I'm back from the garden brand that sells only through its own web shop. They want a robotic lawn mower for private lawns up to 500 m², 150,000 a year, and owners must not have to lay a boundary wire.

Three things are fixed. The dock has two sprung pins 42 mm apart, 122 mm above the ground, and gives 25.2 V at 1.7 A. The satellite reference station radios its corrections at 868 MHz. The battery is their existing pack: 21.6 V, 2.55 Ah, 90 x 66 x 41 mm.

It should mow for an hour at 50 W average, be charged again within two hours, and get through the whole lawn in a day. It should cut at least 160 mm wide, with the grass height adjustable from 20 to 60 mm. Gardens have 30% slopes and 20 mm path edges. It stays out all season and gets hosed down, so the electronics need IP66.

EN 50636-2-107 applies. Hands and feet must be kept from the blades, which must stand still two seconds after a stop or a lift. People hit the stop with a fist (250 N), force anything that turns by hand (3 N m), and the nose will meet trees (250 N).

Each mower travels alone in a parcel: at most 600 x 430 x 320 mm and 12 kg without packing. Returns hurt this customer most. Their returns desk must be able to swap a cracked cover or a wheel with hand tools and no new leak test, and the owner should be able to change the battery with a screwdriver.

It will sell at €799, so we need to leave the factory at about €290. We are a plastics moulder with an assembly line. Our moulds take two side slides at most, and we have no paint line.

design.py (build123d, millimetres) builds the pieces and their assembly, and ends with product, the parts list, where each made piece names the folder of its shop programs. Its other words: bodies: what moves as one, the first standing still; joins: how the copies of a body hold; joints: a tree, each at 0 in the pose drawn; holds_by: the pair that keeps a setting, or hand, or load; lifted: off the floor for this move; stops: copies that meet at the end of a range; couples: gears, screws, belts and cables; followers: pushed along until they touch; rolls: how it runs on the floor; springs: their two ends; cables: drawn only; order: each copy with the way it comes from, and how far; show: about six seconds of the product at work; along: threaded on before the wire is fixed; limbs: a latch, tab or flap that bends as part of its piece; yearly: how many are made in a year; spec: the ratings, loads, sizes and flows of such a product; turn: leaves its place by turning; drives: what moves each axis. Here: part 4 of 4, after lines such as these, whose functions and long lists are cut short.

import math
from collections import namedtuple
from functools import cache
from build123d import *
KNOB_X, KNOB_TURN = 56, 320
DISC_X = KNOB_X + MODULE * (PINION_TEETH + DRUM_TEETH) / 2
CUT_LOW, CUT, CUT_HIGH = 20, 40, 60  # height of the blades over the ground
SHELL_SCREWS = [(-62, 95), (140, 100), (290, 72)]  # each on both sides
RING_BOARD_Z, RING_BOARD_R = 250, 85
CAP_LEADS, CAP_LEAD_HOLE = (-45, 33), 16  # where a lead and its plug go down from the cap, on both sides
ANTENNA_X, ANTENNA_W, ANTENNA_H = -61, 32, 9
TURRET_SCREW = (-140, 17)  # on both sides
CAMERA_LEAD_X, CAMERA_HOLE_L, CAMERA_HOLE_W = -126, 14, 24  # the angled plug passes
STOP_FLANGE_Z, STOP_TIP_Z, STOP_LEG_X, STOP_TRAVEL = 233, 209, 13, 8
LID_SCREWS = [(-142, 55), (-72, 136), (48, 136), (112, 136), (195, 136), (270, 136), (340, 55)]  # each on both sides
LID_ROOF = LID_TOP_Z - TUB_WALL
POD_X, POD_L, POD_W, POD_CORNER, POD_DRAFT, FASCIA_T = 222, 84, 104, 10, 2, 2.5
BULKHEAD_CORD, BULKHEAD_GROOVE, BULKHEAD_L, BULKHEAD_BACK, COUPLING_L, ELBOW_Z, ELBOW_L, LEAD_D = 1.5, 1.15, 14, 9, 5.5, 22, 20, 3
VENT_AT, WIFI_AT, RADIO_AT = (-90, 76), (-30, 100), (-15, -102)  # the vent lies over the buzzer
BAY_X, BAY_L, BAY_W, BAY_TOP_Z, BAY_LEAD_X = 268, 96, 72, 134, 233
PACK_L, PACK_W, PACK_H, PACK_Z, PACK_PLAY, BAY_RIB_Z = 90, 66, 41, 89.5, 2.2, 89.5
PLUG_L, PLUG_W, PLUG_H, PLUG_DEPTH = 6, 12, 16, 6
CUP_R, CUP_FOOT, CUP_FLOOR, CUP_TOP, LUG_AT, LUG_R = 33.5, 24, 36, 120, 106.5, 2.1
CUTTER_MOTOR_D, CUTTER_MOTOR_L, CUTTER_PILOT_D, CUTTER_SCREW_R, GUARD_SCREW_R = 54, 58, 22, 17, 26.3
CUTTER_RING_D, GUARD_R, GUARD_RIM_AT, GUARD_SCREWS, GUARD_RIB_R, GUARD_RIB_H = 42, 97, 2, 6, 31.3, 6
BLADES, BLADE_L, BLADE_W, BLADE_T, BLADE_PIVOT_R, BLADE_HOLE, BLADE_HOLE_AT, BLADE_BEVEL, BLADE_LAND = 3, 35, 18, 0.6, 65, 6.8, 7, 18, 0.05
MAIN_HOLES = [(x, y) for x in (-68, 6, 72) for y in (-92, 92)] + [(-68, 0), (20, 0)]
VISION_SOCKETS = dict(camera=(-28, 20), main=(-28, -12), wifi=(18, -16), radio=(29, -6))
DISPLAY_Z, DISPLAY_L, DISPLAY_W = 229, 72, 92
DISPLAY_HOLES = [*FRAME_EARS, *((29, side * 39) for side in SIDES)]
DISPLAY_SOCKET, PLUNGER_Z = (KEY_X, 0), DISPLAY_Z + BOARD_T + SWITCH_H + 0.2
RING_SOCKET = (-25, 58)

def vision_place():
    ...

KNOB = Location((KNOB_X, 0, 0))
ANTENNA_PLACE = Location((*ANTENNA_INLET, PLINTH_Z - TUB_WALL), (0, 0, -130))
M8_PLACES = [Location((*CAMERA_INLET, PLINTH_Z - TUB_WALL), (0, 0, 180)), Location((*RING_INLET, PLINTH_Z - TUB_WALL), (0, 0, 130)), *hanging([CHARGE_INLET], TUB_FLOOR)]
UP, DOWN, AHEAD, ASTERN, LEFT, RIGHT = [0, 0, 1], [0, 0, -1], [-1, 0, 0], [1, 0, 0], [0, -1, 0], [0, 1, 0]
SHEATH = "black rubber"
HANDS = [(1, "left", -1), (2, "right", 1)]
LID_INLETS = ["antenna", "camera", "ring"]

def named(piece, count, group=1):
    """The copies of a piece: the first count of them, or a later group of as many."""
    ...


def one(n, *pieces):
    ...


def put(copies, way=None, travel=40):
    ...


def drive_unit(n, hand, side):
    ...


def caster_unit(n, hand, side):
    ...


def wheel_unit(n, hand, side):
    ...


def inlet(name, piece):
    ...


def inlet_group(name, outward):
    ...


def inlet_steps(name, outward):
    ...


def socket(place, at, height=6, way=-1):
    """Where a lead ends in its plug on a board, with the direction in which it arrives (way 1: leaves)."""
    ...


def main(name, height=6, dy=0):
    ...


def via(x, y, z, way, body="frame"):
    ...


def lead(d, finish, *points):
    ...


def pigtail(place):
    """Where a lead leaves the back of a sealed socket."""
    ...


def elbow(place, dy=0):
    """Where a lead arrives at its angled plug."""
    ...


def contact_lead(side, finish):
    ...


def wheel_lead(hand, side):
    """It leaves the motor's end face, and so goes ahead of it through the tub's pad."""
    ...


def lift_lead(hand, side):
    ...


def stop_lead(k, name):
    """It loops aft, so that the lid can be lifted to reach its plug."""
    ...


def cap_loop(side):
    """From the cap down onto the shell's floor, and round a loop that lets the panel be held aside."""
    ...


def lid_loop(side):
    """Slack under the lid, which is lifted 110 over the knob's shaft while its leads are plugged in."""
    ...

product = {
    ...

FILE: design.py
    # Rails: 21.6 V from the pack (2.5 A mean, 10 A peak) through a 10 A fuse and the main switch, which the first key turns on and the controller holds;
    # off, nothing draws from the pack and the bridges are dead. 25.2 V 1.7 A from the dock's contacts through the charge switch.
    # 12 V 0.1 A for the gates; 5 V 3 A from a step-down converter that pack or dock feeds, so that the dock wakes a mower whose pack has cut off;
    # 3.3 V 0.8 A from a regulator on the main board and another on the vision board.
    # Wheel motors (2.4 A peak) and cutter (5 A peak): an MC33035, six MOSFETs and a current amplifier each on the main board, and a lead of three phases and five Hall wires.
    # Each brakes on its own by shorting its windings; the controller counts two Hall lines of each wheel. A collision shows in the wheels' current and on the inertial sensor.
    # Either stop sensor clears a latch that brakes all three motors without the controller, until the second key is pressed. Lift and tilt stop them through the controller.
    # The Hall switches work at 10 mT (13.5 at most) and let go at 8.5 (5 at least): they see 3.5 and 22 mT from the stop button's magnets, 22 and 3 from the casters', all with north toward the board.
    # Lift sensors: 3.3 V and an input of the controller each. Display and keys, light ring, vision board: 5 V and signals from the main board.
    # Camera: USB from the vision board, which also carries WiFi and the radio to the reference station. Satellite antenna: 3.3 V on its coaxial lead from the receiver.
    # Camera, antenna, light ring and contacts are plugged in from outside after the housing is shut and tested for leaks.
    # The battery's lead has a loop, so that the pack comes out of its hatch before it is unplugged. The plugs on the boards' sockets are not drawn
    "cables": [
        lead(5, SHEATH, *(via(BAY_LEAD_X, 0, PACK_Z + PACK_H - PLUG_DEPTH + z, UP) for z in (0, PLUG_H)), via(256, 4, 170, ASTERN), via(279, -19, 174, LEFT), via(256, -42, 172, AHEAD),
             via(150, -64, 164, [-1, -0.2, 0]), via(47, -70, 183, AHEAD), main("battery", 9)),
        contact_lead(-1, "black plastic"), contact_lead(1, "red plastic"),
        lead(4, SHEATH, pigtail(M8_PLACES[2]), via(315, 54, 128, UP), via(285, 56, 156, AHEAD), via(165, 66, 162, AHEAD), via(44, 70, 181, AHEAD), main("charge", 9)),
        *[wheel_lead(hand, side) for _, hand, side in HANDS],
        lead(5, SHEATH, via(DISC_X + 14, -8, CUT + CUP_FLOOR + CUTTER_MOTOR_L, UP, "carrier"), via(DISC_X - 14, 8, 188, [-1, 0.4, 0]), via(80, 20, 188, AHEAD), via(46, 12, 184, [-1, -0.5, 0]), main("cutter", 9)),
        *[lift_lead(hand, side) for _, hand, side in HANDS],
        stop_lead(0, "stop_a"), stop_lead(1, "stop_b"),
        lead(4, SHEATH, via(POD_X + DISPLAY_SOCKET[0], DISPLAY_SOCKET[1], DISPLAY_Z - 6, DOWN), via(214, 22, 186, [0.4, 1, -0.3]), via(221, 45, 182, RIGHT), via(200, 66, 182, [-1, 0.2, 0]),
             via(110, 82, 183, AHEAD), via(10, 90, 180, AHEAD), main("display")),
        lead(LEAD_D, SHEATH, socket(vision_place(), VISION_SOCKETS["main"], way=1), via(-96, 2, 168, [1, -1, 0]), via(-50, -14, 168, ASTERN), via(-32, -32, 168, LEFT),
             via(-50, -50, 168, AHEAD), via(-98, -63, 174, [-1, -0.6, 0]), main("vision")),
        lead(LEAD_D, SHEATH, via(TURRET_SCREW[0] + 5, 0, 226, ASTERN), via(CAMERA_LEAD_X + 1, 0, 216, DOWN), via(CAMERA_LEAD_X + 1, 0, 213, DOWN), via(-114, 1, 202.5, ASTERN), via(-20, 11, 202.5, ASTERN),
             via(-9, 11, 213, UP), via(-20, 11, 224, AHEAD), via(-38, 13, 225, AHEAD), via(-50, 1, 227, LEFT), via(-37, -11, 230, [1, 0.1, 0]), elbow(M8_PLACES[0])),
        lead(LEAD_D, SHEATH, pigtail(M8_PLACES[0]), via(-10, -5, 178, AHEAD), via(-60, -22, 173, AHEAD), via(-95, -21, 168, AHEAD), socket(vision_place(), VISION_SOCKETS["camera"])),
        lead(LEAD_D, SHEATH, via(KNOB_X + ANTENNA_X, -ANTENNA_W / 2, 255, [0.2, -1, 0.6]), via(3, -27, 258, [0.7, -0.7, -0.3]), *cap_loop(-1), elbow(ANTENNA_PLACE)),
        lead(1.1, SHEATH, pigtail(ANTENNA_PLACE), *lid_loop(-1), via(-60, -84, 168, [-1, 0, -0.4]), main("antenna", 2)),
        lead(LEAD_D, SHEATH, socket(KNOB * Pos(0, 0, RING_BOARD_Z), RING_SOCKET, way=1), via(21, 45.5, 273, [-0.8, -1, 0]), via(KNOB_X + CAP_LEADS[0], CAP_LEADS[1], 257, DOWN), *cap_loop(1), elbow(M8_PLACES[1])),
        lead(LEAD_D, SHEATH, pigtail(M8_PLACES[1]), *lid_loop(1), via(-42, 90, 173, [-1, 0.2, 0]), main("ring")),
        lead(1.1, SHEATH, via(WIFI_AT[0] - 18, WIFI_AT[1], LID_ROOF - 1, [-1, 0, -0.4]), via(-60, 80, 185, [0, -1, -0.3]), via(-60, 23, 174, LEFT), socket(vision_place(), VISION_SOCKETS["wifi"], 3.5)),
        lead(1.1, SHEATH, via(RADIO_AT[0] - 25, RADIO_AT[1] + 4, LID_ROOF - 1, [0, 1, -0.4]), via(-41, -70, 184, [0, 1, -0.3]), via(-48, -1, 176, RIGHT), socket(vision_place(), VISION_SOCKETS["radio"], 2)),
    ],
    # Treads and pinion come from their moulds on the wheels and the shaft
    "order": [
        put("Tub-1"), inlet_group("charge", DOWN), *inlet_steps("charge", DOWN),
        *[step for hand in HANDS for step in drive_unit(*hand)],
        {"group": "pinion", "steps": [put("Knob shaft-1"), put("Pinion-1", DOWN)]}, put("@pinion", UP, 100), put("Height drum-1", UP, 100),
        put("Gear keeper-1", UP, 170), put(named("Keeper screw", 4), UP, 70), put("Detent ball-1", UP, 80), put("Detent spring-1", UP, 80), put("Detent screw-1", UP),
        {"group": "cutter", "steps": [put("Motor carrier-1"), put("Cutter O ring-1", UP, 100), put(one(1, "Cutter motor", "Cutter shaft"), UP, 130), put(named("Cutter motor screw", 4), DOWN)]}, put("@cutter", UP, 140),

        put("Main board-1", UP), put(named("Main board screw", len(MAIN_HOLES)), UP), put(named("Hall board", 2), UP), put(named("Hall board screw", 2), UP),
        *[inlet_group(name, UP) for name in LID_INLETS],
        {"group": "lid", "steps": [put("Lid-1"), *[step for name in LID_INLETS for step in inlet_steps(name, UP)], put("Vent membrane-1", UP), put(one(1, "WiFi antenna", "Radio antenna"), DOWN),
                                   put("Display pane-1", DOWN, 90), put("Keypad-1", DOWN, 90), put("Key frame-1", DOWN, 90), put("Display board-1", DOWN, 90), put(named("Display board screw", len(DISPLAY_HOLES)), DOWN, 90),
                                   put("Fascia-1", UP), put("Vision board-1", DOWN), put(named("Vision board screw", 4), DOWN),
                                   put(named("Hall board", 2, 2), DOWN), put(named("Hall board screw", 2, 2), DOWN)]},
        put("Lid seal-1", UP), put("@lid", UP, 110), put(named("Lid screw", 2 * len(LID_SCREWS)), UP), put("Shaft O ring-1", UP, 80),
        put("Battery pad-2", DOWN, 80), {"group": "battery", "steps": [put("Battery-1"), put("Battery plug-1", UP)]}, put("@battery", DOWN, 90),
        {"group": "hatch", "steps": [put("Hatch-1"), put(["Hatch gasket-1", "Battery pad-1"], UP)]}, put("@hatch", DOWN, 60), put(named("Hatch screw", 4), DOWN),
        {"group": "boot", "steps": [put("Boot-1"), put("Boot clamp-1", UP)]}, put("@boot", DOWN, 80), put("Guard-1", DOWN), put(named("Guard screw", GUARD_SCREWS), DOWN),
        {"group": "skirt", "steps": [put("Skirt-1"), put(named("Charging contact", 2), ASTERN), put(named("Contact screw", 2), ASTERN), put(named("Flag receptacle", 2), AHEAD)]},
        put("@skirt", ASTERN, 260), put(named("Skirt screw", 4), DOWN, 120), put(inlet("charge", "plug"), DOWN),
        *[step for hand in HANDS for step in caster_unit(*hand)],
        {"group": "nose", "steps": [put("Nose-1"), put("Bumper-1", ASTERN, 90), put(named("Nose screw", 4), ASTERN)]}, put("@nose", AHEAD, 80), put(named("Bumper screw", 4), DOWN, 60),
        {"group": "shell", "steps": [put("Shell-1"), put("Camera-1", UP), put("Turret-1", UP), put("Camera glass-1", AHEAD), put(named("Turret screw", 2), DOWN, 80)]},
        put("@shell", UP, 140), put(named("Shell screw", 2 * len(SHELL_SCREWS)), UP, 60), put("Stop spring-1", UP, 60),
        {"group": "stop", "steps": [put("Stop button-1"), put(named("Stop magnet", 2), DOWN)]}, put("@stop", UP, 70),
        {"group": "ring board", "steps": [put("Ring board-1"), put("Satellite antenna-1", UP)]},  # then potted
        {"group": "panel", "steps": [put("Top panel-1"), put("@ring board", UP), put("Light ring-1", UP), put("Cap-1", UP), put(named("Cap screw", 4), DOWN, 60)]},
        put([inlet(name, "plug") for name in LID_INLETS], UP), put("@panel", UP, 80), put("Height knob-1", UP), put("Knob screw-1", UP),
        *[step for hand in HANDS for step in wheel_unit(*hand)],
        put("Disc hub-1", DOWN), put("Hub washer-1", DOWN), put("Hub screw-1", DOWN),
        {"group": "disc", "steps": [put("Cutting disc-1"), put(named("Blade insert", BLADES), UP), put(named("Blade", BLADES), DOWN), put(named("Blade screw", BLADES), DOWN)]},
        put("@disc", DOWN), put(named("Disc screw", 3), DOWN),
    ],
    "show": [
        {"move": {"knob": KNOB_TURN / 2}, "seconds": 0.8}, {"move": {"knob": -KNOB_TURN / 4}, "seconds": 1}, {"light": True, "seconds": 0.3},
        {"move": {"roll": 600, "disc": -2160}, "seconds": 2.4, "steady": True},
        {"move": {"left caster.turn": 60, "right caster.turn": 60, "disc": -2880}, "seconds": 0.8, "steady": True},
        {"move": {"stop": STOP_TRAVEL}, "seconds": 0.4}, {"move": {"stop": 0}, "seconds": 0.3},
    ],
    "spec": {"size": [545, 385, 285], "grams": 10900, "volts": 21.6, "watts": 50, "ip": 66, "run_hours": 1,
             "work": [{"drive": "knob", "by": "hand", "out": "height", "travel": CUT_HIGH - CUT_LOW, "newtons": 12}],
             "loads": [{"joint": "stop", "newtons": 250}, {"joint": "knob", "newton_metres": 3}, {"on": "Bumper-1", "newtons": 250, "way": ASTERN}]},
}
